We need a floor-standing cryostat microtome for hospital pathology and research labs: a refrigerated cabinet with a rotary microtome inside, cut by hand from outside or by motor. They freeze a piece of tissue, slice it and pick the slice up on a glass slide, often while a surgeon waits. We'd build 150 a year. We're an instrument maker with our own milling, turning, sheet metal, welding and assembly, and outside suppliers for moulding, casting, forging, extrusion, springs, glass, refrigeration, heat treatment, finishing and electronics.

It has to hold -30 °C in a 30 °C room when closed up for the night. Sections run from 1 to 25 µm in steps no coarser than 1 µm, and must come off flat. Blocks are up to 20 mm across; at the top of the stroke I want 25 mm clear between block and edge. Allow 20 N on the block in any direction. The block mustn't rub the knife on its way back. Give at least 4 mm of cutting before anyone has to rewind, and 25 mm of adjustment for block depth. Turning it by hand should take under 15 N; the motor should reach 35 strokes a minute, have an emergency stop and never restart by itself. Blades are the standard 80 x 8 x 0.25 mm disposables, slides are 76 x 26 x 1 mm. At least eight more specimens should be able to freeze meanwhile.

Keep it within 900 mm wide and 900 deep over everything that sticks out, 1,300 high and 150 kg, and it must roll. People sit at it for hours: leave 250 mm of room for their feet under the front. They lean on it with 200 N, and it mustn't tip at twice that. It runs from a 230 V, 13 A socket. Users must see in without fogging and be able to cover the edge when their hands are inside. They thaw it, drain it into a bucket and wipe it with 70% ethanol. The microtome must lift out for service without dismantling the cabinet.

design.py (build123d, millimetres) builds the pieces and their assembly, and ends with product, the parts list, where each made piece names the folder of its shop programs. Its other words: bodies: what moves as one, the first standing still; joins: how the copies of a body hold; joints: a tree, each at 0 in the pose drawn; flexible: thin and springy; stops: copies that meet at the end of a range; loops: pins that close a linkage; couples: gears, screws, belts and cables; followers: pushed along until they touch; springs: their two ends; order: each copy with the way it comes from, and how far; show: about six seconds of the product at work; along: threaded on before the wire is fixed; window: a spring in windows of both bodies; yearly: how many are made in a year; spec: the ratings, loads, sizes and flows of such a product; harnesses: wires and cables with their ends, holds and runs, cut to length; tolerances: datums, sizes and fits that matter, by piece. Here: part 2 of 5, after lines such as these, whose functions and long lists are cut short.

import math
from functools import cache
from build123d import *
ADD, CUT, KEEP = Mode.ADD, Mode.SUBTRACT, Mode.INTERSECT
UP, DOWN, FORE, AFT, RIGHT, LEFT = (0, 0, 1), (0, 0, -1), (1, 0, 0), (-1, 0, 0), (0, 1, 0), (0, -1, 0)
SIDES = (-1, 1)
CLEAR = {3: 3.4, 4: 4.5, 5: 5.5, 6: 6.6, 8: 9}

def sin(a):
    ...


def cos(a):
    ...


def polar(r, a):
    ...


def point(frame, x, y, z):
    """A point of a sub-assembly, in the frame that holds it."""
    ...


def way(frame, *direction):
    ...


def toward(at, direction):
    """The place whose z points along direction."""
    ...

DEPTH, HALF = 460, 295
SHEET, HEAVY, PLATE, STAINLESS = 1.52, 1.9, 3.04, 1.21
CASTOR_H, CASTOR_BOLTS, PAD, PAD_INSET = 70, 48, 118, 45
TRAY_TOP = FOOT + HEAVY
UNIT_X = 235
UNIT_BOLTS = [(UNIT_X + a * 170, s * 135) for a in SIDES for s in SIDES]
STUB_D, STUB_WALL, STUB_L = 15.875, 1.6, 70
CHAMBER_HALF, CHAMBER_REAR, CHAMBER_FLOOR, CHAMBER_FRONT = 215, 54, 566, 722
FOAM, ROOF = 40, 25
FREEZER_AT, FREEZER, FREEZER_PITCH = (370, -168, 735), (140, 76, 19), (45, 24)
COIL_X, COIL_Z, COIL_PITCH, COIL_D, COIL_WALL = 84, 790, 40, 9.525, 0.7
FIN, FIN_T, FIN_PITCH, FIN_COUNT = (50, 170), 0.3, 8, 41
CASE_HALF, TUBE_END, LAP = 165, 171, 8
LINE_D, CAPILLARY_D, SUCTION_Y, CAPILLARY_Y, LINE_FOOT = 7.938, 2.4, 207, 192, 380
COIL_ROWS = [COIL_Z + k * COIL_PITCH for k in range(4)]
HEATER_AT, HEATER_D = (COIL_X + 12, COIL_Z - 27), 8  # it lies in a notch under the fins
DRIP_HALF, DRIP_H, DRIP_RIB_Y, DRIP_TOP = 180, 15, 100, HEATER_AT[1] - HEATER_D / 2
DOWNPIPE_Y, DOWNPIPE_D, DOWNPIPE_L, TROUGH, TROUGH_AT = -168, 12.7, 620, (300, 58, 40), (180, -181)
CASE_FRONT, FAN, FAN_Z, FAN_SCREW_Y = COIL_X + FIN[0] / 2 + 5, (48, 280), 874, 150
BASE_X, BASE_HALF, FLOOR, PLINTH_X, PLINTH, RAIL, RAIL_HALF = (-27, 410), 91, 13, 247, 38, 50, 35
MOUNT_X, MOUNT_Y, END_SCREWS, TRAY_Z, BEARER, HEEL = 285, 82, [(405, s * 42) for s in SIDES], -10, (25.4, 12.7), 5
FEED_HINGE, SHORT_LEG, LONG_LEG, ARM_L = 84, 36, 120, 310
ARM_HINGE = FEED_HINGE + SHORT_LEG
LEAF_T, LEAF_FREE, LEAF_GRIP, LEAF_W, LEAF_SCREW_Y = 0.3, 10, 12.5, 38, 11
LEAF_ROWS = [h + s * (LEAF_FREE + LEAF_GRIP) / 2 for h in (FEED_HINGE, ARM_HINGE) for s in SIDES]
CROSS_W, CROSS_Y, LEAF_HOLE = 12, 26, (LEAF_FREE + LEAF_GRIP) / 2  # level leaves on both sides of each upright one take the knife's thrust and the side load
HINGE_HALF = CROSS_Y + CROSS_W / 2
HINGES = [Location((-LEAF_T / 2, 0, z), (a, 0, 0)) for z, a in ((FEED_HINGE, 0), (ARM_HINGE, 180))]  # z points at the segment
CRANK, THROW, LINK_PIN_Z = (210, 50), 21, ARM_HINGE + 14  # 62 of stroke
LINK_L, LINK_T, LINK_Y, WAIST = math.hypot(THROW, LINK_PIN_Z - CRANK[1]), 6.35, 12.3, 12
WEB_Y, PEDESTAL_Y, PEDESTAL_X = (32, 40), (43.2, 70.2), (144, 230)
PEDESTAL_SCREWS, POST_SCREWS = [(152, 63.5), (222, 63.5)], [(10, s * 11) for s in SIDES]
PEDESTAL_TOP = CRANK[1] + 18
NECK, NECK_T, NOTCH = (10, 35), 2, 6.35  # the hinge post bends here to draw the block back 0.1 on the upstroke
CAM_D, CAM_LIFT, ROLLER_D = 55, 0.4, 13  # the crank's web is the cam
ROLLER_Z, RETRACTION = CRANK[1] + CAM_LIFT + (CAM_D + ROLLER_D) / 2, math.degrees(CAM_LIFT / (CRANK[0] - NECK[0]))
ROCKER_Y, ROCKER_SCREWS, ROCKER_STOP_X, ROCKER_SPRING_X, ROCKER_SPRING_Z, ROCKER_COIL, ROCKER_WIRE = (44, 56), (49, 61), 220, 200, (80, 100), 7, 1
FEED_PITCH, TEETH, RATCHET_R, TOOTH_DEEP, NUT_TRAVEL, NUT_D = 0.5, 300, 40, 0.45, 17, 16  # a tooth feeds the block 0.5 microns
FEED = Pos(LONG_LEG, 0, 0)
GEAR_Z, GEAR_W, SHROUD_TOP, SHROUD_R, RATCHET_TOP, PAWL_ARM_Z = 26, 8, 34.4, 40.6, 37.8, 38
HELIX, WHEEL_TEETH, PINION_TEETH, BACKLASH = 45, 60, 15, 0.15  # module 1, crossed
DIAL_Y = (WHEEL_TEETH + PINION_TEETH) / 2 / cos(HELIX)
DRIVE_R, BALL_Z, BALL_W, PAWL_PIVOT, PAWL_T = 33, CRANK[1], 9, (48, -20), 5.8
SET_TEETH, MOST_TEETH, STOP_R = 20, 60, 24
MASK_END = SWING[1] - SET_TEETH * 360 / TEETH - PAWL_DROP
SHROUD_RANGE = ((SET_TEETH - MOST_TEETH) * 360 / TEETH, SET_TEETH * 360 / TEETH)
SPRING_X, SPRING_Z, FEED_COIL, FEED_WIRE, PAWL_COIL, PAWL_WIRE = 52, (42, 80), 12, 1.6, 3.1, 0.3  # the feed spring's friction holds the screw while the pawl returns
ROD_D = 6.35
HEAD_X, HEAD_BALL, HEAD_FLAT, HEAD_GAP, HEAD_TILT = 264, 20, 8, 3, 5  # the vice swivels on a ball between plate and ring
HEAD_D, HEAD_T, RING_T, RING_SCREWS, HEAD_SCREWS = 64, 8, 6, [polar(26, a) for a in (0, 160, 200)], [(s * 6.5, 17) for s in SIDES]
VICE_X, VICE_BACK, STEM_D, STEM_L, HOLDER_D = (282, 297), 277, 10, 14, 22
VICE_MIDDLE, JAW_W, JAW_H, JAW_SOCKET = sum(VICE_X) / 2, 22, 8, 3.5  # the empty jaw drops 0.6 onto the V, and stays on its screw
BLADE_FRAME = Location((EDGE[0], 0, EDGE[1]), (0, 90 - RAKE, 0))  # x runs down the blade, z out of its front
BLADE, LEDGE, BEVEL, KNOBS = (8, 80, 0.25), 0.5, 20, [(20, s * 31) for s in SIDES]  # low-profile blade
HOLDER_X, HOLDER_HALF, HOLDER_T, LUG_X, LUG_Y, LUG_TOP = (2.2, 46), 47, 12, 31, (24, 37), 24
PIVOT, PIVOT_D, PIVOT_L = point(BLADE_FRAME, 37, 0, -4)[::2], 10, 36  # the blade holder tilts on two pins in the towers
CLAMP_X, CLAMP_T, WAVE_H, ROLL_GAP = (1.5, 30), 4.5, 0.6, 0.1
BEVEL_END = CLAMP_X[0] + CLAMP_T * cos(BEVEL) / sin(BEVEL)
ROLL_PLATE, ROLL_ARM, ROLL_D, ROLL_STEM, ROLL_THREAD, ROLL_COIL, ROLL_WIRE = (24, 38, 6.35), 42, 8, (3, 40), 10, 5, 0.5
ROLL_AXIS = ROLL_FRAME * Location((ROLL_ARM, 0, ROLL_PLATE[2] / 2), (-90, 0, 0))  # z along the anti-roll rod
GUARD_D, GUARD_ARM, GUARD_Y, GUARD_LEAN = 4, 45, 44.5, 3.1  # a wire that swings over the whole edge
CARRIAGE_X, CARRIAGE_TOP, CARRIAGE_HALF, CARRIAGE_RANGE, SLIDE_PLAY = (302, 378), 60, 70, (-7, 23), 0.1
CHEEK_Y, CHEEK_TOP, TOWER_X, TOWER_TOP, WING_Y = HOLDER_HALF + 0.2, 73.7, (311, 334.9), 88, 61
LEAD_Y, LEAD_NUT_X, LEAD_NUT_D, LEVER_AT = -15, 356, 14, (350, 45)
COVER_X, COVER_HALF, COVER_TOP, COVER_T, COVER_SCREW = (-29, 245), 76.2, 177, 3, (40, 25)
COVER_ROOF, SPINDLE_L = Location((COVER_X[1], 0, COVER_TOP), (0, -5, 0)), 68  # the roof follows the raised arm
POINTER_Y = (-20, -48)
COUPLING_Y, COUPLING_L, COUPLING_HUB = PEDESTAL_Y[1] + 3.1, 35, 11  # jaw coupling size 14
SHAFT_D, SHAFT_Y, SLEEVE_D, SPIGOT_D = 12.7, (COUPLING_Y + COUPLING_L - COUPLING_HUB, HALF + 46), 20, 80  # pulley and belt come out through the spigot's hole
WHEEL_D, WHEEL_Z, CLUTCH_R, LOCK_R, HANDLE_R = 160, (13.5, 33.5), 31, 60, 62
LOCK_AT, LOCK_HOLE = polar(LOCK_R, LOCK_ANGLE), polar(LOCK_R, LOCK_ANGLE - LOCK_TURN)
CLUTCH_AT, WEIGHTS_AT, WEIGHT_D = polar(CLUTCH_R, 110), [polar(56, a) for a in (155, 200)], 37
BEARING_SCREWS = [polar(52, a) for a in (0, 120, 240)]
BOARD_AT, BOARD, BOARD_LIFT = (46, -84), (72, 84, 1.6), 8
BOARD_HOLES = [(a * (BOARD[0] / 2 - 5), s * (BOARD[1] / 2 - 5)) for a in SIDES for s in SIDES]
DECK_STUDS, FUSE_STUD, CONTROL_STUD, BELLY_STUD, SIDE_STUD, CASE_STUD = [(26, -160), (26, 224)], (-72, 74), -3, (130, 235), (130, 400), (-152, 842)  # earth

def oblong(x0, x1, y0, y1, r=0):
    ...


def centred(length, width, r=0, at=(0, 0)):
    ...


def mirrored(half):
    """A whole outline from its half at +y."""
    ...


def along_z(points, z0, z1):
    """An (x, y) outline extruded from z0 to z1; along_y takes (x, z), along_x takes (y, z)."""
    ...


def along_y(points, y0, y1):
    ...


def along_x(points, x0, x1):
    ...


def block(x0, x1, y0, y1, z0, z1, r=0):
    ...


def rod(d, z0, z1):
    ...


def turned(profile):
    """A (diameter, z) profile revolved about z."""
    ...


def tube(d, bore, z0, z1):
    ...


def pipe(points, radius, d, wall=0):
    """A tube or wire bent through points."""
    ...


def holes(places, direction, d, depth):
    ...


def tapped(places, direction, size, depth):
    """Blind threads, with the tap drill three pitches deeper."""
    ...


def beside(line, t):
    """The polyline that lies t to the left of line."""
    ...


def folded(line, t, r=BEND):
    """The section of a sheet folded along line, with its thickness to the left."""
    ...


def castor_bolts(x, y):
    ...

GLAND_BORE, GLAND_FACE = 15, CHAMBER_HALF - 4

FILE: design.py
SHAFT_GLAND = [(GLAND_BORE, -4), (29, -4), (30, -3.5), (30, 0), (22, 0), (22, FOAM - 0.5), (21, FOAM), (GLAND_BORE, FOAM)]


def make_round(profile):
    """A plain turned piece."""
    with BuildPart() as piece:
        add(turned(profile))
    return piece.part


def make_tube(d, wall, length):
    with BuildPart() as piece:
        add(tube(d, d - 2 * wall, -length, 0))
    return piece.part


def make_bearer():
    with BuildPart() as bearer:
        add(block(-BEARER[0] / 2, BEARER[0] / 2, -CHAMBER_HALF, CHAMBER_HALF, -BEARER[1], 0))
        holes([(0, s * MOUNT_Y, 0) for s in SIDES], DOWN, 6, BEARER[1])
    return bearer.part


def make_shelf(length, width):
    """A shelf with a flange up the wall at y = 0, and a lip turned down along its free edge."""
    with BuildPart() as shelf:
        add(along_x(folded([(0, 20), (0, -STAINLESS), (width, -STAINLESS), (width, -12)], STAINLESS), -length / 2, length / 2))
    return shelf.part


SIDE_SHELF, FREEZER_SHELF = (400, 62), (160, 90)


def make_freezer_plate():
    """The refrigerant passes under its shelf."""
    with BuildPart() as plate:
        add(along_z(centred(*FREEZER[:2], 5), 0, FREEZER[2]))
        with GridLocations(*FREEZER_PITCH, 3, 3):
            Hole((STEM_D + 0.3) / 2)
    return plate.part


def make_frost_cover():
    with BuildPart() as cover:
        add(along_z(centred(FREEZER[0] + 8, FREEZER[1] + 8, 8), 0, 36))
        fillet(cover.edges().group_by(Axis.Z)[-1], 4)
        add(along_z(centred(FREEZER[0] + 2, FREEZER[1] + 2, 5), 0, 33), mode=CUT)
    return cover.part


TRAY_PLAN, TRAY_H, TRAY_RIM = [(305, -122), (425, -148), (450, -128), (450, 128), (425, 148), (305, 122)], 42, 12


def make_debris_tray():
    """It slides forward from under the knobs, and then lifts out."""
    (back, _), _, (front, _) = TRAY_PLAN[:3]
    with BuildPart() as tray:
        add(along_z([(*p, 8) for p in TRAY_PLAN], 0, TRAY_H))
        add(along_z([(*p, 5) for p in beside(TRAY_PLAN[-1:] + TRAY_PLAN + TRAY_PLAN[:1], 3)[1:-1]], 3, TRAY_H), mode=CUT)
        add([block(front - 22, front - 1, s * 114, s * 117, 0, TRAY_H) for s in SIDES])  # corner boxes
        add([block(front - 25, front - 22, s * 114, s * 143, 0, TRAY_H) for s in SIDES])
        add(along_x(oblong(-114, 114, 14, 60, 6), front - 5, front), mode=CUT)  # low in front, for the hands
        add(block(back, BASE_X[1] + 3, -BASE_HALF - 7, BASE_HALF + 7, 0, TRAY_RIM))
        add(block(back, BASE_X[1], -BASE_HALF - 4, BASE_HALF + 4, 0, TRAY_H), mode=CUT)
    return tray.part


# ---- Cooling
FIN_AT = (COIL_X, COIL_Z + 1.5 * COIL_PITCH - 3)
FIN_SPAN, FIN_GRIP = (FIN_COUNT - 1) * FIN_PITCH + FIN_T, 0.04
FIN_LOCK, FIN_EDGES = (COIL_X - 20, COIL_X - 8), [FIN_AT[1] + s * FIN[1] / 2 for s in SIDES]
HEATER_NOTCH = [(HEATER_AT[0] + s * (HEATER_D + 0.1) / 2, z, r) for s in SIDES for z, r in ((FIN_EDGES[0], 0), (HEATER_AT[1] + HEATER_D / 2, HEATER_D / 2))[::-s]]
FIN_PLAN = centred(*FIN, 0, FIN_AT)[:1] + HEATER_NOTCH + centred(*FIN, 0, FIN_AT)[1:]
DRIP_SCREWS = [(s * DRIP_RIB_Y, DRIP_TOP - DRIP_H / 2) for s in SIDES]


def make_fin_pack():
    with BuildPart() as fins:
        add([along_z(FIN_PLAN, k * FIN_PITCH, k * FIN_PITCH + FIN_T) for k in range(FIN_COUNT)])
        add([block(*FIN_LOCK, y, y - s * FIN_T, 0, FIN_SPAN) for y, s in zip(FIN_EDGES, SIDES)])
        holes([(COIL_X, y, 0) for y in COIL_ROWS], UP, COIL_D - FIN_GRIP, FIN_SPAN)
    return fins.part


def make_coil_case():
    front = CASE_FRONT
    with BuildPart() as case:
        line = [(CHAMBER_REAR, -CASE_HALF), (front, -CASE_HALF), (front, CASE_HALF), (CHAMBER_REAR, CASE_HALF)]
        add(along_z(folded(line, STAINLESS), DRIP_TOP, FIN_EDGES[1] + 3))
        add([along_x(centred(20, DRIP_H, 0, p), front - STAINLESS, front) for p in DRIP_SCREWS])
        holes([(front, *p) for p in DRIP_SCREWS], AFT, CLEAR[4], STAINLESS)
        holes([(COIL_X, -CASE_HALF, z) for z in COIL_ROWS], RIGHT, COIL_D + 0.2, 2 * CASE_HALF)
        add(along_y(centred(HEATER_D + 0.2, 2 * HEATER_D + 0.2, HEATER_D / 2, (HEATER_AT[0], DRIP_TOP)), -CASE_HALF, CASE_HALF), mode=CUT)
        add([along_x(centred(8, 32, 0, (15 * k, FIN_AT[1] + 39 * j)), front - 2, front) for k in range(-9, 10) for j in (-1.5, -0.5, 0.5, 1.5)], mode=CUT)
        holes([(front, s * FAN_SCREW_Y, FAN_Z) for s in SIDES], AFT, 2.3, STAINLESS)
        holes([(front, *CASE_STUD)], AFT, 4, STAINLESS)
    return case.part


def make_drip_tray():
    """Its two ribs hold the heater up in the fins, and lead heat to tray and downpipe."""
    x0, x1, y, tip = CHAMBER_REAR + 1, CASE_FRONT - STAINLESS, DRIP_HALF - 3, HEATER_AT[0] - 8
    ribs = [(x, s * DRIP_RIB_Y + k, r) for s in SIDES for x, k, r in ((x1 - 3, -15, 7), (tip, -15, 3), (tip, 15, 3), (x1 - 3, 15, 7))]
    with BuildPart() as tray:
        add(block(x0, x1, -DRIP_HALF, DRIP_HALF, DRIP_TOP - DRIP_H, DRIP_TOP, 4))
        add(along_z([(x0 + 3, y, 7), (x0 + 3, -y, 7), (x1 - 3, -y, 7), *ribs, (x1 - 3, y, 7)], DRIP_TOP - DRIP_H + 3, DRIP_TOP), mode=CUT)
        holes([(COIL_X, DOWNPIPE_Y, DRIP_TOP)], DOWN, DOWNPIPE_D - 2 * STUB_WALL, DRIP_H)
        tapped([(x1, *p) for p in DRIP_SCREWS], AFT, 4, 11)
    return tray.part


def make_trough():
    """The condenser's warm air dries the defrost water out of it."""
    with BuildPart() as trough:
        add(along_z(centred(*TROUGH[:2], 8), 0, TROUGH[2]))
        add(along_z(centred(TROUGH[0] - 6, TROUGH[1] - 6, 5), 3, TROUGH[2]), mode=CUT)
    return trough.part


def u_bend(y0, y1):
    return [(0, y0, 0), (0, y1, 0), (0, y1, COIL_PITCH), (0, y0, COIL_PITCH)]


def freezer_leg(row, s):
    """From a row of the coil to under the freezer's shelf."""
    x, y, z = FREEZER_AT
    return [(COIL_X, LAP - TUBE_END, row), (COIL_X, 13 - CHAMBER_HALF, row), *((x + k, y + s * COIL_PITCH / 2, z - STAINLESS - LINE_D / 2) for k in (-115, 70))]


LINES = {  # corners, bend radius, diameter, wall
    "hairpin": (u_bend(TUBE_END, -CASE_HALF - 26), COIL_PITCH / 2, COIL_D, COIL_WALL),
    "return bend": (u_bend(TUBE_END - LAP, TUBE_END + 24), COIL_PITCH / 2, LINE_D, COIL_WALL),
    "freezer loop": (freezer_leg(COIL_ROWS[0], -1) + freezer_leg(COIL_ROWS[1], 1)[::-1], COIL_PITCH / 2, LINE_D, COIL_WALL),
    "suction line": ([(COIL_X, TUBE_END - LAP, COIL_ROWS[3]), (COIL_X, SUCTION_Y, COIL_ROWS[3]), (COIL_X, SUCTION_Y, LINE_FOOT - LAP)], COIL_PITCH / 2, LINE_D, COIL_WALL),
    "capillary": ([(COIL_X, TUBE_END - 3, COIL_Z), (COIL_X, CAPILLARY_Y, COIL_Z), (COIL_X, CAPILLARY_Y, LINE_FOOT - LAP)], 8, CAPILLARY_D, 1),  # its 0.4 bore passes 1 kg an hour
    "pointer": ([(LONG_LEG - 40, POINTER_Y[0], FEED_HINGE), (LONG_LEG - 40, POINTER_Y[1], FEED_HINGE), (COVER_X[1] + 5, POINTER_Y[1], FEED_HINGE)], 6, 3, 0),
    "guard": ([(0, 0, LUG_Y[0] - WAVE_H - 7), (0, 0, GUARD_Y), (-GUARD_ARM, 0, GUARD_Y), (-GUARD_ARM, 0, -GUARD_Y)], 6, GUARD_D, 0),
}
REDUCER = [(2.5, -LAP), (7.4, -LAP), (8, 0.3 - LAP), (8, 0), (9.4, 0), (9.4, 3), (2.5, 3)]


def make_line(name):
    with BuildPart() as line:
        add(pipe(*LINES[name]))
    return line.part


# ---- Microtome, in its own frame
def dovetail(play, more=0):
    """The rail's section, (y, z), with 60 degree flanks."""
    foot, top = (RAIL_HALF + play + (z - RAIL) * sin(30) / cos(30) for z in (PLINTH, RAIL + more))
    return [(-foot, PLINTH), (foot, PLINTH), (top, RAIL + more), (-top, RAIL + more)]


MOUNTS = [(MOUNT_X, s * MOUNT_Y) for s in SIDES]  # both lie under the throat
STOP_PIN, STOP_BORE = (LONG_LEG + STOP_R, 0), 3.97
LEAD_SLOT = [LEAD_NUT_X + k + s * LEAD_NUT_D / 2 for k, s in zip(CARRIAGE_RANGE, SIDES)]
FRONT_WALL = BASE_X[1] - 12


def make_microtome_base():
    lug = COVER_HALF - COVER_T
    with BuildPart() as base:
        add(block(*BASE_X, -BASE_HALF, BASE_HALF, 0, FLOOR))
        add(block(PLINTH_X, BASE_X[1], -BASE_HALF, BASE_HALF, FLOOR, PLINTH))
        add(along_x(dovetail(0), PLINTH_X, BASE_X[1]))
        add(FEED * rod(30, FLOOR, GEAR_Z - GEAR_W / 2 - 0.1))
        add(Pos(SPRING_X, 0) * rod(22, FLOOR, SPRING_Z[0] + 4))
        add([along_z(centred(20, 12, 3, (COVER_SCREW[0], s * (lug - 6))), FLOOR, PLINTH) for s in SIDES])
        add(along_y([(BASE_X[0], 0), (BASE_X[0] + HEEL, 0), (BASE_X[0], HEEL)], -BASE_HALF, BASE_HALF), mode=CUT)
        add(block(PLINTH_X + 12, FRONT_WALL, -32, 66, 0, PLINTH - 5, 10), mode=CUT)
        add(along_z(oblong(*LEAD_SLOT, LEAD_Y - 8, LEAD_Y + 8, 6.9), 0, RAIL), mode=CUT)
        holes([(SPRING_X, 0, SPRING_Z[0])], UP, 13, 4)
        holes([(LONG_LEG, 0, 0)], UP, 16, GEAR_Z)
        holes([(LONG_LEG, 0, 0)], UP, 20, 7.5)
        holes([(*STOP_PIN, 0)], UP, STOP_BORE, FLOOR)
        holes([(*p, 0) for p in MOUNTS], UP, CLEAR[6], PLINTH)
        holes([(*p, FLOOR) for p in MOUNTS], UP, 11, PLINTH)
        tapped([(*p, PLINTH) for p in END_SCREWS], DOWN, 4, 10)
        holes([(*p, 0) for p in PEDESTAL_SCREWS + POST_SCREWS], UP, CLEAR[5], FLOOR)
        holes([(*p, 0) for p in PEDESTAL_SCREWS + POST_SCREWS], UP, 10, 6)
        holes([(BASE_X[1], LEAD_Y, GEAR_Z)], AFT, 8.1, 12)
        holes([(BASE_X[1], DIAL_Y, GEAR_Z)], AFT, 6.5, 12)
        holes([(BASE_X[1], DIAL_Y + 23, GEAR_Z)], AFT, 2, 2)  # the dial's index
        holes([(PLINTH_X, DIAL_Y, GEAR_Z)], FORE, 8, 12)
        for s in SIDES:
            holes([(COVER_SCREW[0], s * lug, COVER_SCREW[1])], (0, -s, 0), 4, 12)
    return base.part


def make_pedestal():
    (x0, x1), (x, z) = PEDESTAL_X, CRANK
    with BuildPart() as pedestal:
        add(along_y([(x0, FLOOR), (x1, FLOOR), (x1, PEDESTAL_TOP, 6), (x - 20, PEDESTAL_TOP, 6), (x - 20, 36, 7), (x0, 36)], *PEDESTAL_Y))
        holes([(x, PEDESTAL_Y[0], z)], RIGHT, 18, 40)
        holes([(x0, DIAL_Y, GEAR_Z)], FORE, 6.5, 30)
        holes([(x0 + 26, DIAL_Y, GEAR_Z)], FORE, 8, x1 - x0)
        tapped([(*p, FLOOR) for p in PEDESTAL_SCREWS], UP, 5, 12)
        tapped([(ROCKER_SPRING_X, sum(ROCKER_Y) / 2, PEDESTAL_TOP)], DOWN, 4, 9.5)
    return pedestal.part


def leaf_threads(*rows):
    tapped([(0, s * LEAF_SCREW_Y, LEAF_ROWS[k]) for k in rows for s in SIDES], FORE, 4, 10)


POST_FACE = [(-LEAF_W / 2, FLOOR), (ROCKER_Y[0], FLOOR), (ROCKER_Y[0], 66), (LEAF_W / 2, 66, 7), *((s * LEAF_W / 2, FEED_HINGE - LEAF_FREE / 2) for s in (1, -1))]
ROCKER_SIDE = [(0, 42), (22, 42, 7), (170, 72, 7), (226, 72), (226, 92), (60, 92, 7), (0, 72)]


def make_hinge_post():
    with BuildPart() as post:
        add(along_x(POST_FACE, 0, 2 * NECK[0]))
        add([along_y(centred(20, NOTCH, NOTCH / 2, (NECK[0] + s * (10 + NECK_T / 2), NECK[1])), -LEAF_W / 2, ROCKER_Y[0]) for s in SIDES], mode=CUT)
        leaf_threads(0)
        tapped([(*p, FLOOR) for p in POST_SCREWS], UP, 5, 12)
        tapped([(NECK[0], ROCKER_Y[0], z) for z in ROCKER_SCREWS], LEFT, 5, 15)
    return post.part


def make_rocker():
    """The cam lifts it through the upstroke; through the cut its spring holds it down on the stop screw."""
    y = sum(ROCKER_Y) / 2
    with BuildPart() as rocker:
        add(along_y(ROCKER_SIDE, *ROCKER_Y))
        holes([(NECK[0], ROCKER_Y[0], z) for z in ROCKER_SCREWS], RIGHT, CLEAR[5], 20)
        holes([(CRANK[0], ROCKER_Y[0], ROLLER_Z)], RIGHT, 5, 20)
        holes([(ROCKER_STOP_X, y, PEDESTAL_TOP)], UP, 5, 30)
        holes([(ROCKER_SPRING_X, y, PEDESTAL_TOP)], UP, CLEAR[4], 30)
        holes([(ROCKER_SPRING_X, y, ROCKER_SPRING_Z[0])], UP, ROCKER_COIL + 1, 30)
    return rocker.part


def make_hinge_leaf():
    with BuildPart() as leaf:
        add(along_z(centred(LEAF_W, LEAF_FREE + 2 * LEAF_GRIP, 2), 0, LEAF_T))
        with GridLocations(2 * LEAF_SCREW_Y, LEAF_FREE + LEAF_GRIP, 2, 2):
            Hole(4.2 / 2)
    return leaf.part


def make_cross_leaf():
    with BuildPart() as leaf:
        add(along_z(centred(LEAF_FREE + 2 * LEAF_GRIP, CROSS_W, 2), 0, LEAF_T))
        holes([(s * LEAF_HOLE, 0, 0) for s in SIDES], UP, 4.2, LEAF_T)
    return leaf.part


def make_cross_clamp():
    with BuildPart() as clamp:
        add(along_z(centred(LEAF_GRIP, CROSS_W, 1), 0, PLATE))
        Hole(CLEAR[4] / 2)
    return clamp.part


def make_leaf_anchor():
    """It clamps an upright leaf, and seats the cross leaves' rear ends."""
    near, edge, far = -LEAF_T / 2, -LEAF_FREE / 2, -LEAF_FREE / 2 - LEAF_GRIP
    with BuildPart() as anchor:
        add(along_y([(near, far), (near, edge), (edge, near), (far, near), (far, far)], -HINGE_HALF, HINGE_HALF))
        holes([(far, s * LEAF_SCREW_Y, -LEAF_HOLE) for s in SIDES], FORE, CLEAR[4], -far)
        tapped([(-LEAF_HOLE, s * CROSS_Y, near) for s in SIDES], DOWN, 4, 8)
    return anchor.part


def make_leaf_clamp():
    with BuildPart() as clamp:
        add(along_z(centred(LEAF_W, LEAF_GRIP, 2), 0, PLATE))
        with GridLocations(2 * LEAF_SCREW_Y, 0, 2, 1):
            Hole(CLEAR[4] / 2)
    return clamp.part


FORK, TRUNNION_D, LEG_H = 9.5, 6, 14
FORK_PLAN = oblong(LONG_LEG - 16, LONG_LEG + 30, -FORK, FORK, 7)
TRUNNION_SLOT = oblong(LONG_LEG - 6, LONG_LEG + 20, FEED_HINGE - TRUNNION_D / 2, FEED_HINGE + TRUNNION_D / 2, 2.9)
SEGMENT_SIDE = [(x, FEED_HINGE + z, r) for x, z, r in (
    (0, LEAF_FREE / 2, 0), ((LEAF_FREE - LEAF_T) / 2, LEAF_T / 2, 0), (26, LEAF_T / 2, 10), (36, -LEG_H / 2, 0), (LONG_LEG + 9, -LEG_H / 2, 0), (LONG_LEG + 9, LEG_H / 2, 0),
    (44, LEG_H / 2, 10), (18, SHORT_LEG - LEAF_T / 2, 0), ((LEAF_FREE - LEAF_T) / 2, SHORT_LEG - LEAF_T / 2, 0), (0, SHORT_LEG - LEAF_FREE / 2, 0))]


def make_hinge_segment():
    with BuildPart() as segment:
        add(along_y(SEGMENT_SIDE, -HINGE_HALF, HINGE_HALF))
        add(along_z(FORK_PLAN, 0, ARM_HINGE), mode=CUT)
        add(along_y(TRUNNION_SLOT, -LEAF_W, LEAF_W), mode=CUT)
        leaf_threads(1, 2)
        for hinge in HINGES:
            tapped([point(hinge, LEAF_HOLE, s * CROSS_Y, LEAF_T / 2) for s in SIDES], way(hinge, *UP), 4, 8)
        holes([(SPRING_X, 0, SPRING_Z[1])], DOWN, 13, 4)
        holes([(LONG_LEG - 40, POINTER_Y[0] + 1, FEED_HINGE)], LEFT, 3.1, HINGE_HALF)
    return segment.part


def make_top_arm():
    low, nose, w = ARM_HINGE + LEAF_FREE / 2, HEAD_X - HEAD_GAP - HEAD_T, LEAF_W / 2
    with BuildPart() as arm:
        add(along_z(mirrored([(0, w), (150, w), (190, WAIST, 8), (nose, WAIST)]), low, low + 20))
        add(along_z(centred(34, 13, 6, (LONG_LEG, 0)), low, low + 20), mode=CUT)
        leaf_threads(3)
        tapped([(CRANK[0], WAIST, LINK_PIN_Z)], LEFT, 5, 12)
        tapped([(nose, y, ARM_HINGE + z) for y, z in HEAD_SCREWS], AFT, 4, 10)
    return arm.part


def make_link():
    with BuildPart() as link:
        add(along_z(oblong(-8, LINK_L + 8, -8, 8, 8), 0, LINK_T))
        holes([(0, 0, 0), (LINK_L, 0, 0)], UP, 6.03, LINK_T)
    return link.part


JOURNAL_END = COUPLING_Y + COUPLING_HUB - WEB_Y[0]
CRANKSHAFT = [(0, 0), (56.5, 0), (56.5, 8), (11.96, 8), (11.96, JOURNAL_END - 0.6), (10.8, JOURNAL_END), (0, JOURNAL_END)]

def make_crankshaft():
    with BuildPart() as crank:
        add(turned(CRANKSHAFT))
        add(Pos(0, -CAM_LIFT) * rod(CAM_D, 0, JOURNAL_END), mode=KEEP)
        holes([(THROW, 0, 0)], UP, 5.97, 8)
    return crank.part


NUT_LOW, NUT_HIGH = (FEED_HINGE + s * (NUT_TRAVEL + NUT_D) / 2 for s in SIDES)
RATCHET_Z = RATCHET_TOP - PLATE
SCREW_POST = [(10, 6), (18.5, 6), (18.5, 7.5), (16.03, 7.5), (16.03, 21), (15.94, 22), (15.94, RATCHET_Z - 0.06), (10, RATCHET_Z - 0.06)]
FEED_D, FEED_RELIEF, THRUST_THREAD = 10, (9.2, NUT_D + FEED_PITCH), 10  # at full feed the nut runs off into the relief, and its spring holds it to the thread
FEED_SCREW = [(0, 5.9), (9, 5.9), (9.96, 6.4), (9.96, RATCHET_Z - 0.4), (10.04, RATCHET_Z), (10.04, RATCHET_TOP), (11.96, RATCHET_TOP), (11.96, 43.8), (15.875, 43.8),
              (15.875, NUT_LOW), *((d, NUT_LOW + z) for d, z in ((FEED_RELIEF[0], 0), FEED_RELIEF, (FEED_D, FEED_RELIEF[1]))), (FEED_D, NUT_HIGH - 0.5), (9, NUT_HIGH), (6.03, NUT_HIGH), (6.03, NUT_HIGH + 11.5), (5, NUT_HIGH + 12), (0, NUT_HIGH + 12)]
REWIND_SPINDLE = [(6, 0), (11.112, 0), (11.112, SPINDLE_L), (6.35, SPINDLE_L), (6.35, SPINDLE_L + 10.5), (5.4, SPINDLE_L + 11), (0, SPINDLE_L + 11), (0, 15), (6, 15)]
FEED_NUT = [(0, -18), (5, -18), (TRUNNION_D - 0.04, -17.5), (TRUNNION_D - 0.04, 0.2 - FORK), (NUT_D, 0.2 - FORK)]
FEED_NUT += [(d, -z) for d, z in FEED_NUT[::-1]]


def make_feed_screw():
    with BuildPart() as screw:
        add(turned(FEED_SCREW))
        tapped([(0, 0, FEED_SCREW[0][1])], UP, 6, THRUST_THREAD)
    return screw.part


def make_feed_nut():
    with BuildPart() as nut:
        add(turned(FEED_NUT))
        holes([(0, -NUT_D, 0)], RIGHT, FEED_D, 2 * NUT_D)  # M10 x 0.5
    return nut.part


RATCHET = [polar(r, 360 * (k + lead) / TEETH) for k in range(TEETH) for r, lead in ((RATCHET_R - TOOTH_DEEP, 0), (RATCHET_R, 0.05))]
PAWL = [(SHROUD_R, 0), (53, -0.5, 2), (53, PAWL_PIVOT[1] - 5, 4.4), (43, PAWL_PIVOT[1] - 5, 4.4), (45, -4.4, 2)]


def make_ratchet_wheel():
    with BuildPart() as wheel:
        add(Solid.extrude(Face(Wire.make_polygon(RATCHET), [Wire.make_circle(5)]), (0, 0, PLATE)))
    return wheel.part


def make_pawl():
    with BuildPart() as pawl:
        add(along_z(PAWL, 0, PAWL_T))
        holes([(*PAWL_PIVOT, 0)], UP, 5.03, PAWL_T)
    return pawl.part


PAWL_Z, PAWL_SPRING = PAWL_ARM_Z - 0.1 - PAWL_T, (53, 61, -8, 34.5)  # from, to, y, z


def make_pawl_arm():
    top = BALL_Z - BALL_W / 2
    with BuildPart() as arm:
        add(along_z([(-DRIVE_R - 7, -7, 6), (0, -13, 10), (44, -28, 5), (65, -24, 5), (65, -2, 3), (0, 13, 10), (-DRIVE_R - 7, 7, 6)], PAWL_ARM_Z, top - 2))
        add(Pos(-DRIVE_R, 0) * rod(9, top - 2, top))
        add(block(57, 65, -14, -5, 30.5, PAWL_ARM_Z, 1))
        for (x, y), d in (((0, 0), 12), ((-DRIVE_R, 0), 6), (PAWL_PIVOT, 4)):
            holes([(x, y, PAWL_ARM_Z)], UP, d, 10)
        holes([(65, *PAWL_SPRING[2:])], AFT, 4, 8)
    return arm.part


def tip_d(teeth):
    return teeth / cos(HELIX) + 2


def helical(teeth, z0, z1):
    """Right-handed involute teeth of module 1, with a tooth on x at half width."""
    r, alpha = teeth / 2 / cos(HELIX), math.atan(math.tan(math.radians(20)) / cos(HELIX))
    half = lambda k: math.degrees((math.pi / 2 - BACKLASH) / cos(HELIX) / (2 * r) + math.tan(alpha) - alpha - math.tan(a := math.acos(min(r * math.cos(alpha) / k, 1))) + a)
    radii, twist, edges = (r - 1.25, r - 0.2, r + 1), math.degrees((z1 - z0) / r) * sin(HELIX) / cos(HELIX), []
    for n in range(teeth):
        rise, fall, again = ([polar(k, 360 * m / teeth + s * half(k) - twist / 2) for k in radii] for m, s in ((n, -1), (n, 1), (n + 1, -1)))
        edges += [Edge.make_three_point_arc(*rise), Edge.make_line(rise[2], fall[2]), Edge.make_three_point_arc(*fall[::-1]), Edge.make_line(fall[0], again[0])]
    return Pos(0, 0, z0) * Solid.extrude_linear_with_rotation(Face(Wire(edges)), (0, 0, 0), (0, 0, z1 - z0), twist)


POST_D, GEAR_FACES = 16, [GEAR_Z + s * GEAR_W / 2 for s in SIDES]
SHROUD_BLANK = [(POST_D, GEAR_FACES[0]), *((tip_d(WHEEL_TEETH), z) for z in GEAR_FACES), (2 * SHROUD_R, GEAR_FACES[1]), (2 * SHROUD_R, SHROUD_TOP), (POST_D, SHROUD_TOP)]


def make_shroud_wheel():
    """Its rim holds the pawl off the ratchet up to MASK_END; a pin in its slot ends the dial's travel."""
    top = GEAR_FACES[1]
    with BuildPart() as wheel:
        add(helical(WHEEL_TEETH, *GEAR_FACES))
        add(rod(2 * SHROUD_R, top, SHROUD_TOP))
        relief = [polar(r, MASK_END + a) for r, a in ((60, -12), (SHROUD_R, 0), (37, 5), (39, 30), (39, 55), (39, 80), (SHROUD_R, 105), (60, 105), (70, 50))]
        add(along_z([(*p, 7 if k == 2 else 0) for k, p in enumerate(relief)], top, SHROUD_TOP), mode=CUT)
        holes([(0, 0, 0)], UP, POST_D, SHROUD_TOP)
        with BuildSketch():
            SlotArc(CenterArc((0, 0), STOP_R, 0.7 - SHROUD_RANGE[1], SHROUD_RANGE[1] - SHROUD_RANGE[0] - 1.4), 4.6)
        extrude(amount=SHROUD_TOP, mode=CUT)
    return wheel.part


PINION_W, PINION_END = 10, PEDESTAL_X[0] - LONG_LEG - 0.1
PINION_SCREW, PINION_HUB = 16, 16
PINION_BLANK = [(ROD_D, -PINION_W / 2), *((tip_d(PINION_TEETH), s * PINION_W / 2) for s in SIDES), (PINION_HUB, PINION_W / 2), (PINION_HUB, PINION_END), (ROD_D, PINION_END)]


def make_pinion():
    with BuildPart() as pinion:
        add(helical(PINION_TEETH, -PINION_W / 2, PINION_W / 2))
        add(rod(PINION_HUB, PINION_W / 2, PINION_END))
        holes([(0, 0, -PINION_W)], UP, ROD_D, 40)
        holes([(0, 0, PINION_SCREW)], FORE, 4, 8)
    return pinion.part


DIAL_X = BASE_X[1] + 0.6
DIAL = [(0, 18), (6.35, 18), (6.35, 0), (40, 0), (40, 4), (28, 4), (28, 21), (26, 22), (0, 22)]
DIAL_SCREW, TICK, DIAL_TICKS = 12, (17.5, 21, 0.3), [-4 * (SHROUD_RANGE[0] + 2.4 * k) for k in range(31)]  # one each micron, from 30 down to 0


def make_thickness_dial():
    with BuildPart() as dial:
        add(turned(DIAL))
        holes([(0, 0, DIAL_SCREW)], RIGHT, 4, 14)
        add([Rot(0, 0, a) * block(TICK[0] - 2 * (k % 5 == 0), TICK[1], -0.4, 0.4, DIAL[4][1] - TICK[2], DIAL[4][1], 0.39) for k, a in enumerate(DIAL_TICKS)], mode=CUT)  # each fifth is longer
    return dial.part


DIAL_ROD = (LONG_LEG - PINION_W / 2, DIAL_X + 16)


def make_bar(d, length):
    with BuildPart() as bar:
        add(rod(d, 0, length))
    return bar.part


SEAT_BORE, SEAT_D = 16, 2 * (HEAD_BALL - HEAD_GAP) * sin(30) / cos(30)  # 60 degree cones touch the ball, whose centre is the origin
SEAT = [(SEAT_D, HEAD_GAP), (SEAT_BORE, HEAD_BALL - SEAT_BORE * cos(30))]
HEAD_RING = [SEAT[0], (HEAD_D, HEAD_GAP), (HEAD_D, HEAD_GAP + RING_T), (SEAT_BORE, HEAD_GAP + RING_T), SEAT[1]]


def make_head_plate():
    with BuildPart() as plate:
        add(along_z(centred(HEAD_D, 60, 5), HEAD_GAP, HEAD_GAP + HEAD_T))
        add(turned([(0, HEAD_GAP), *SEAT, (SEAT_BORE, HEAD_BALL), (0, HEAD_BALL)]), mode=CUT)
        holes([(-x, y, HEAD_GAP) for x, y in RING_SCREWS], UP, 5, HEAD_T)
        holes([(*p, HEAD_GAP) for p in HEAD_SCREWS], UP, CLEAR[4], HEAD_T)
        holes([(*p, HEAD_GAP) for p in HEAD_SCREWS], UP, 8, 4)
    return plate.part


def make_head_ring():
    with BuildPart() as ring:
        add(turned(HEAD_RING))
        holes([(*p, HEAD_GAP) for p in RING_SCREWS], UP, CLEAR[5], RING_T)
    return ring.part


VICE_FACE = oblong(-17, 17, ARM_HINGE - 20, ARM_HINGE + 26, 5)


def make_vice():
    z, apex, w, ball = ARM_HINGE, STEM_D / 2 / sin(45), JAW_W / 2 + 0.2, HEAD_X + HEAD_FLAT
    with BuildPart() as vice:
        add(along_x(VICE_FACE, VICE_BACK, VICE_X[1]))
        add(toward((0, 0, z), FORE) * rod(12, ball, VICE_BACK))
        add(along_x([(0, z - apex, 3.3), (w, z + w - apex, 3.3), (w, z + 17, 3.3), (-w, z + 17, 3.3), (-w, z + w - apex, 3.3)], *VICE_X), mode=CUT)
        holes([(ball, 0, z)], FORE, 6, VICE_X[0] - ball)
        holes([(VICE_MIDDLE, 0, z + 16)], UP, 5, 12)
    return vice.part


def make_jaw():
    with BuildPart() as jaw:
        add(along_z(centred(VICE_X[1] - VICE_X[0] - 0.4, JAW_W, 1), 0, JAW_H))
        holes([(0, 0, JAW_H)], DOWN, 5.3, JAW_SOCKET)
    return jaw.part


FACE, FACE_GROOVES, FACE_GROOVE = 8, (2.5, 5.5, 8.5), (1.587, 0.6)  # the frozen medium keys into the grooves
OBJECT_HOLDER = [(0, -STEM_L), (STEM_D - 4, -STEM_L), (STEM_D, 3 - STEM_L), (STEM_D, 0), (HOLDER_D, 0), (HOLDER_D, FACE - 0.5), (HOLDER_D - 1, FACE), (0, FACE)]


def make_object_holder():
    wide, deep = FACE_GROOVE
    with BuildPart() as holder:
        add(turned(OBJECT_HOLDER))
        add([tube(2 * r + wide, 2 * r - wide, FACE - deep, FACE) for r in FACE_GROOVES], mode=CUT)
    return holder.part


CARRIAGE_PLAN = oblong(*CARRIAGE_X, -CARRIAGE_HALF, CARRIAGE_HALF, 4)
CARRIAGE_PLAN[2:2] = [(CARRIAGE_X[1], -36), (CARRIAGE_X[1] - 7, 0, 160), (CARRIAGE_X[1], 36)]  # the scallop in its front
SLIDEWAY = [(y + SLIDE_PLAY / 2, z) for y, z in dovetail(SLIDE_PLAY / 2 + 0.01, 0.3)]  # clamped: the play lies on the lever's side


def make_carriage():
    x0, x1 = CARRIAGE_X
    with BuildPart() as carriage:
        add(along_z(CARRIAGE_PLAN, PLINTH, CARRIAGE_TOP))
        for s in SIDES:
            add(block(TOWER_X[0], x1, s * CHEEK_Y, s * CARRIAGE_HALF, CARRIAGE_TOP, CHEEK_TOP, 4))
            add(block(*TOWER_X, s * CHEEK_Y, s * CARRIAGE_HALF, CHEEK_TOP, TOWER_TOP, 4))
        add(along_x(SLIDEWAY, x0, x1), mode=CUT)
        holes([(LEAD_NUT_X, LEAD_Y, RAIL)], UP, LEAD_NUT_D, 20)
        holes([(PIVOT[0], -CARRIAGE_HALF, PIVOT[1])], RIGHT, PIVOT_D + 0.03, 2 * CARRIAGE_HALF)
        holes([(PIVOT[0], s * WING_Y, PIVOT[1]) for s in SIDES], UP, 5, 20)
        holes([(LEVER_AT[0], 28, LEVER_AT[1])], RIGHT, 6, 22)
        holes([(LEVER_AT[0], 50, LEVER_AT[1])], RIGHT, CLEAR[6], 30)
    return carriage.part


LEAD_NUT = [(0, -9), (LEAD_NUT_D - 1, -9), (LEAD_NUT_D - 0.04, -8.5), (LEAD_NUT_D - 0.04, CARRIAGE_TOP - GEAR_Z - 0.5), (LEAD_NUT_D - 1, CARRIAGE_TOP - GEAR_Z), (0, CARRIAGE_TOP - GEAR_Z)]
LEAD_END, LEAD_THREAD_END, CLIP_D, CLIP_GROOVE = LEAD_SLOT[0] - 2 - BASE_X[1], -18, 7, (-13, -12.05)
LEAD_SCREW = [(0, LEAD_END), (6.4, LEAD_END), (8, LEAD_END + 0.8), (8, CLIP_GROOVE[0]), *((CLIP_D, z) for z in CLIP_GROOVE), (8, CLIP_GROOVE[1]), (8, 0.05), (14, 0.05), (14, 3), (6.35, 3), (6.35, 15.5), (5.4, 16), (0, 16)]


def make_lead_nut():
    with BuildPart() as nut:
        add(turned(LEAD_NUT))
        holes([(-LEAD_NUT_D, 0, 0)], FORE, 8, 2 * LEAD_NUT_D)  # M8 left-hand: clockwise brings the knife in
    return nut.part


HOLDER_PLAN = mirrored([(HOLDER_X[0], 36), (9, 36, 7), (14, HOLDER_HALF), (HOLDER_X[1], HOLDER_HALF)])  # the blade's ends stand out of its nose
HOLDER_BACK = Location((HOLDER_X[0], 0, -BLADE[2] - 0.3), (0, BEVEL, 0))
CLAMP_PLAN = mirrored([(CLAMP_X[0], 28), (8, 28, 5), (11, HOLDER_HALF), (CLAMP_X[1], HOLDER_HALF)])
CLAMP_UNDERSIDE = [(x, z) for z, span in ((0, (CLAMP_X[0], 4)), (0.2, (4, 7.5)), (LEDGE + WAVE_H, (7.5, 27)), (LEDGE, (27, CLAMP_X[1]))) for x in span]


def holder_blank():
    with BuildPart() as blank:
        add(along_z(HOLDER_PLAN, -HOLDER_T, LEDGE))
        add(block(0, BLADE[0], -HOLDER_HALF, HOLDER_HALF, -BLADE[2], LEDGE), mode=CUT)  # the blade's seat
        add(block(LUG_X, HOLDER_X[1], -HOLDER_HALF, HOLDER_HALF, LEDGE, 4))
        add([block(LUG_X, HOLDER_X[1], s * LUG_Y[0], s * LUG_Y[1], 4, LUG_TOP) for s in SIDES])
        holes([(*p, LEDGE) for p in KNOBS], DOWN, 5, 20)
    return blank.part


def make_blade_holder():
    axis = BLADE_FRAME.inverse() * ROLL_AXIS
    with BuildPart() as holder:
        add(holder_blank())
        add(HOLDER_BACK * block(-10, 60, -60, 60, -20, 0), mode=CUT)  # clears the block
        add([axis * rod(ROLL_D + 0.03, -LUG_Y[1], 0), axis * rod(GUARD_D + 0.1, 0, LUG_Y[1])], mode=CUT)
        add([BLADE_FRAME.inverse() * toward((PIVOT[0], s * CARRIAGE_HALF, PIVOT[1]), (0, -s, 0)) * rod(PIVOT_D - 0.03, 0, PIVOT_L + 2) for s in SIDES], mode=CUT)
    return holder.part


def clamp_blank():
    with BuildPart() as blank:
        add(along_y(CLAMP_UNDERSIDE + [(x, CLAMP_T) for x in CLAMP_X[::-1]], -HOLDER_HALF, HOLDER_HALF))
        add(along_z(CLAMP_PLAN, 0, CLAMP_T), mode=KEEP)
        holes([(*p, 0) for p in KNOBS], UP, CLEAR[5], CLAMP_T)
    return blank.part


def make_clamp_plate():
    """It stands on its heel and presses the blade with its nose; two wave washers lift it when the knobs are undone."""
    with BuildPart() as plate:
        add(clamp_blank())
        add(along_y([(CLAMP_X[0], 0), (BEVEL_END, CLAMP_T), (CLAMP_X[0], CLAMP_T)], -60, 60), mode=CUT)
    return plate.part


def make_anti_roll_plate():
    """Two side ribs rest on the clamp plate's bevel, and leave the gap for the section."""
    (length, width, thick), rib = ROLL_PLATE, ROLL_GAP + CLAMP_X[0] * sin(BEVEL) - BLADE[2] / 2 * cos(BEVEL)
    with BuildPart() as plate:
        add(block(0, length, -width / 2, width / 2, 0, thick))
        add([along_z(centred(6, 3, 0, (6, s * (width / 2 - 1.5))), -rib, 0) for s in SIDES])
        holes([(length, 0, thick / 2)], AFT, 3.1, 10)
    return plate.part


ROLL_GROOVE = (WAVE_H - LUG_Y[0], WAVE_H - LUG_Y[0] + 0.95)
ROLL_ROD = [(0, -CARRIAGE_HALF - 13), (5.4, -CARRIAGE_HALF - 13), (6.35, -CARRIAGE_HALF - 12.5), (6.35, -CARRIAGE_HALF - 1), (12.7, -CARRIAGE_HALF - 1), (12.7, -LUG_Y[1]), (ROLL_D, -LUG_Y[1]),
            (ROLL_D, ROLL_GROOVE[0]), *((CLIP_D, z) for z in ROLL_GROOVE), (ROLL_D, ROLL_GROOVE[1]), (ROLL_D, 5.5), (ROLL_D - 1, 6), (0, 6)]


def make_anti_roll_rod():
    with BuildPart() as bar:
        add(turned(ROLL_ROD))
        holes([(-6, 0, 0)], FORE, ROLL_STEM[0] + 0.1, 12)
    return bar.part


def make_microtome_cover():
    (x0, x1), t = COVER_X, COVER_T
    with BuildPart() as cover:
        add(block(x0, x1, -COVER_HALF, COVER_HALF, FLOOR, COVER_TOP, 6) - COVER_ROOF * block(-400, 10, -100, 100, 0, 50))
        fillet(cover.faces().sort_by(Axis.Z)[-1].edges(), 5)
        add(block(x0 + t, x1 - t, t - COVER_HALF, COVER_HALF - t, FLOOR, COVER_TOP, 3) - COVER_ROOF * block(-400, 10, -100, 100, -t, 50), mode=CUT)
        add(block(x1 - 8, x1 + 5, -WAIST - 2, WAIST + 2, FLOOR, COVER_TOP, 3), mode=CUT)  # for the arm; the head covers it
        add([along_x(centred(8, 1, 0, (POINTER_Y[1] - 10, FEED_HINGE + k * x1 / SHORT_LEG)), x1 - 0.5, x1) for k in range(-2, 3)], mode=CUT)  # a tick for each millimetre of feed
        add(along_x(centred(7, 2 * (FEED_HINGE + 24 - FLOOR), 3, (POINTER_Y[1], FLOOR)), x1 - t, x1), mode=CUT)
        add(along_x(centred(10, 2 * (GEAR_Z + 6 - FLOOR), 4, (DIAL_Y, FLOOR)), x1 - t, x1), mode=CUT)
        add(along_y(centred(35, 2 * (CRANK[1] + 17.5 - FLOOR), 17, (CRANK[0], FLOOR)), COVER_HALF - t, COVER_HALF), mode=CUT)
        holes([(LONG_LEG, 0, COVER_TOP)], DOWN, 13, 20)
        holes([(COVER_SCREW[0], -COVER_HALF, COVER_SCREW[1])], RIGHT, CLEAR[4], 2 * COVER_HALF)
    return cover.part


# ---- Handwheel and drive, in the hub's frame
WHEEL_BEARING = [(SLEEVE_D, -13.5), (31, -13.5), (32, -13), (32, -3), (SPIGOT_D, -3), (SPIGOT_D, 0), (140, 0), (140, 11), (138, 12), (78, 12), (78, 5), (SLEEVE_D, 5)]
DRIVE_SLEEVE = [(SHAFT_D + 0.03, -36), (19, -36), (SLEEVE_D - 0.1, -35.5), (SLEEVE_D - 0.1, 5.2), (75, 5.2), (75, 12), (24, 12), (24, WHEEL_Z[0] - 0.2), (SHAFT_D + 0.03, WHEEL_Z[0] - 0.2)]
HANDWHEEL = [(SHAFT_D, WHEEL_Z[0]), (WHEEL_D - 2, WHEEL_Z[0]), (WHEEL_D, WHEEL_Z[0] + 1), (WHEEL_D, WHEEL_Z[1] - 3), (WHEEL_D - 6, WHEEL_Z[1]), (30, WHEEL_Z[1]), (30, 45), (28, 46), (SHAFT_D, 46)]
WEIGHT = [(0, 0), (WEIGHT_D - 1, 0), (WEIGHT_D + 0.08, 1), (WEIGHT_D + 0.08, WHEEL_Z[1] - WHEEL_Z[0]), (0, WHEEL_Z[1] - WHEEL_Z[0])]
WHEEL_SCREW, SHAFT_FLAT = 40, SHAFT_D / 2 - 0.85


def make_wheel_bearing():
    with BuildPart() as bearing:
        add(turned(WHEEL_BEARING))
        holes([(*p, 0) for p in BEARING_SCREWS], UP, CLEAR[5], 12)
        holes([(*p, 6) for p in BEARING_SCREWS], UP, 10, 6)
        holes([(*LOCK_HOLE, 0)], UP, 7, 12)
        holes([(*LOCK_HOLE, 0)], UP, 8, 5.5)  # M8 x 1, for the switch that the lock's pin opens
    return bearing.part


def make_drive_sleeve():
    with BuildPart() as sleeve:
        add(turned(DRIVE_SLEEVE))
        holes([(*CLUTCH_AT, 0)], UP, 6.2, 12)
    return sleeve.part


def make_handwheel():
    with BuildPart() as wheel:
        add(turned(HANDWHEEL))
        for (x, y), d in ((CLUTCH_AT, 12), (LOCK_AT, 12), ((HANDLE_R, 0), 8), *((p, WEIGHT_D) for p in WEIGHTS_AT)):
            holes([(x, y, 0)], UP, d, WHEEL_Z[1])
        holes([(0, 0, WHEEL_SCREW)], LEFT, 5, 15)
    return wheel.part


def make_drive_shaft():
    z0, z1 = (y - HALF for y in SHAFT_Y)
    with BuildPart() as shaft:
        add(rod(SHAFT_D, z0, z1))
        add(block(-10, 10, -10, -SHAFT_FLAT, WHEEL_SCREW - 6, z1), mode=CUT)
    return shaft.part


def make_drive_board():
    with BuildPart() as board:
        add(along_z(centred(*BOARD[:2]), 0, BOARD[2]))
        holes([(*p, 0) for p in BOARD_HOLES], UP, 3.2, BOARD[2])
    return board.part


# ---- Bought parts, modelled simply
@cache
def screw(standard, d, length):
    """Head on z = 0, shank down."""
    head, high = {"ISO4762": (1.5 * d + 1, d), "ISO7380": (1.9 * d, 0.55 * d), "TAPPING": (1.9 * d, 0.83 * d), "ISO4026": (d, 0)}[standard]
    tip = (1, 0.8 * d - length) if standard == "TAPPING" else (0.77 * d, 0.12 * d - length)
    crown = [(head, 0), (head, 0.9 * high), (0.9 * head, high)] if standard == "ISO4762" else [(head, 0), (head, 0.3 * high), (0.6 * head, high)]
    with BuildPart() as part:
        add(turned([(0, -length), (tip[0], -length), (d, tip[1]), (d, 0), *(crown if high else []), (0, high)]))
        add(along_z([polar(0.35 * d, 60 * k) for k in range(6)], high - 0.4 * d, high), mode=CUT)
    return part.part


def shoulder_screw(d, length, thread, thread_l):
    """Its shoulder seats on z = 0."""
    return turned([(0, -thread_l), (thread, -thread_l), (thread, 0), (d - 0.01, 0), (d - 0.01, length), (d + 4, length), (d + 4, length + 4.5), (0, length + 4.5)])


def nut(d, flats, high):
    return along_z([polar(flats / 2 / cos(30), 60 * k) for k in range(6)], 0, high) - rod(d, 0, high)


def lock_nut(d, flats, high, whole):
    return nut(d, flats, high) + turned([(d, high), (0.94 * flats, high), (0.8 * flats, whole), (d, whole)])


def m5_stud(length):
    return [(0, -length), (4, -length), (5, 0.5 - length), (5, 0)]


def star_knob(d, boss, stud):
    with BuildPart() as knob:
        add(turned([*m5_stud(stud), (12, 0), (12, boss), (d, boss + 3), (d, boss + 10, 2), (0, boss + 10)]))
        holes([(*polar(0.62 * d, 72 * k), 0) for k in range(5)], UP, 0.44 * d, boss + 10)
    return knob.part


def wing_screw():
    return turned([*m5_stud(12), (10, 0), (8, 6.5), (0, 6.5)]) + along_x([(-4, 1), (4, 1), (13, 6, 2), (12, 12, 3), (0, 5), (-12, 12, 3), (-13, 6, 2)], -1.2, 1.2)


def clamping_lever(d, stud, hub, reach):
    arm = along_y([(0, hub / 2), (reach, 1.1 * hub, 2), (reach, 1.45 * hub, 2), (0, hub - 1)], 2 - d, d - 2)
    return turned([(0, -stud), (d - 1.2, -stud), (d, 0.6 - stud), (d, 0), (2 * d, 0), (2 * d, hub, 2), (0, hub)]) + arm


def collet_knob(d, high, deep, bore=6.35, crank=0):
    with BuildPart() as knob:
        add(turned([(0, deep), (bore, deep), (bore, 0), (d, 0), (d - 2, high, 2), (0, high)]))
        holes([(*polar(d / 2 + 0.6, 30 * k), 3) for k in range(12)], UP, min(4, d / 5), high)
        if crank:
            add(Pos(*polar(d / 2 - 7, 45), high) * turned([(0, 0), (8, 0), (8, crank, 2), (0, crank)]))
    return knob.part


def castor_plate():
    with BuildPart() as plate:
        add(block(-30, 30, -30, 30, -2, 0, 5))
        add(turned([(0, -2), (36, -2), (36, -7), (9, -7), (9, -10.2), (14, -10.2), (14, -12), (0, -12)]))
        holes([(*p, 0) for p in castor_bolts(0, 0)], DOWN, 6.2, 2)
    return plate.part


CASTOR_AXLE = (-23, 0, 25 - CASTOR_H)


def castor_fork(braked):
    with BuildPart() as fork:
        add(tube(40, 9.2, -10, -7.05))
        for s in SIDES:
            add(along_y([(14, -9), (-16, -9), (-34, -52, 5), (-14, -52, 5)], *sorted((s * 10.3, s * 12.5))))
        add(toward(CASTOR_AXLE, RIGHT) * rod(6, -15, 15))
        if braked:  # pedal
            add(along_y(folded([(-14, -13), (-50, -13), (-66, -22)], 2), -11, 11))
    return fork.part


def condensing_unit():
    """Air enters at +x."""
    with BuildPart() as unit:
        add(along_x([(-150, 0), (-118, 0), (-118, 18), (118, 18), (118, 0), (150, 0), (150, 2), (120, 2), (120, 20), (-120, 20), (-120, 2), (-150, 2)], -200, 200))
        holes([(x - UNIT_X, y, 0) for x, y in UNIT_BOLTS], UP, 8.5, 2)
        add(block(112, 192, -110, 110, 20, 240))
        add([block(188, 192, 10 * k - 3, 10 * k + 3, 28, 232) for k in range(-10, 11)], mode=CUT)
        add(toward((112, 0, 130), AFT) * turned([(0, 0), (210, 0), (210, 28), (76, 28), (76, 70), (0, 70)]))
        add(Pos(-50, 0, 20) * turned([(0, 0), (120, 0), (120, 14), (160, 14, 12), (160, 185, 35), (0, 185)]))
        add(block(-156, -120, -31, 31, 110, 166, 4))
    return unit.part


SUCTION_WAY = [(UNIT_X - 50, 80, TRAY_TOP + 140), (UNIT_X - 50, SUCTION_Y, TRAY_TOP + 140), (UNIT_X - 50, SUCTION_Y, TRAY_TOP + 230), (COIL_X, SUCTION_Y, TRAY_TOP + 230)]


def unit_pipes():
    """Suction tube, and liquid tube with drier, in the cabinet's frame; both end upward in a socket."""
    x, z = UNIT_X - 50, TRAY_TOP
    with BuildPart() as pipes:
        add(pipe([*SUCTION_WAY, (COIL_X, SUCTION_Y, LINE_FOOT)], 14, 9.5))
        holes([(COIL_X, SUCTION_Y, LINE_FOOT)], DOWN, LINE_D + 0.1, 30)
    with BuildPart() as liquid:
        add(pipe([(UNIT_X + 150, 110, z + 95), (UNIT_X + 150, CAPILLARY_Y, z + 95), (COIL_X, CAPILLARY_Y, z + 95), (COIL_X, CAPILLARY_Y, LINE_FOOT)], 14, 6.4))
        add(toward((x + 30, CAPILLARY_Y, z + 95), FORE) * rod(20, 0, 90))
        holes([(COIL_X, CAPILLARY_Y, LINE_FOOT)], DOWN, CAPILLARY_D + 0.1, 30)
    return pipes.part, liquid.part
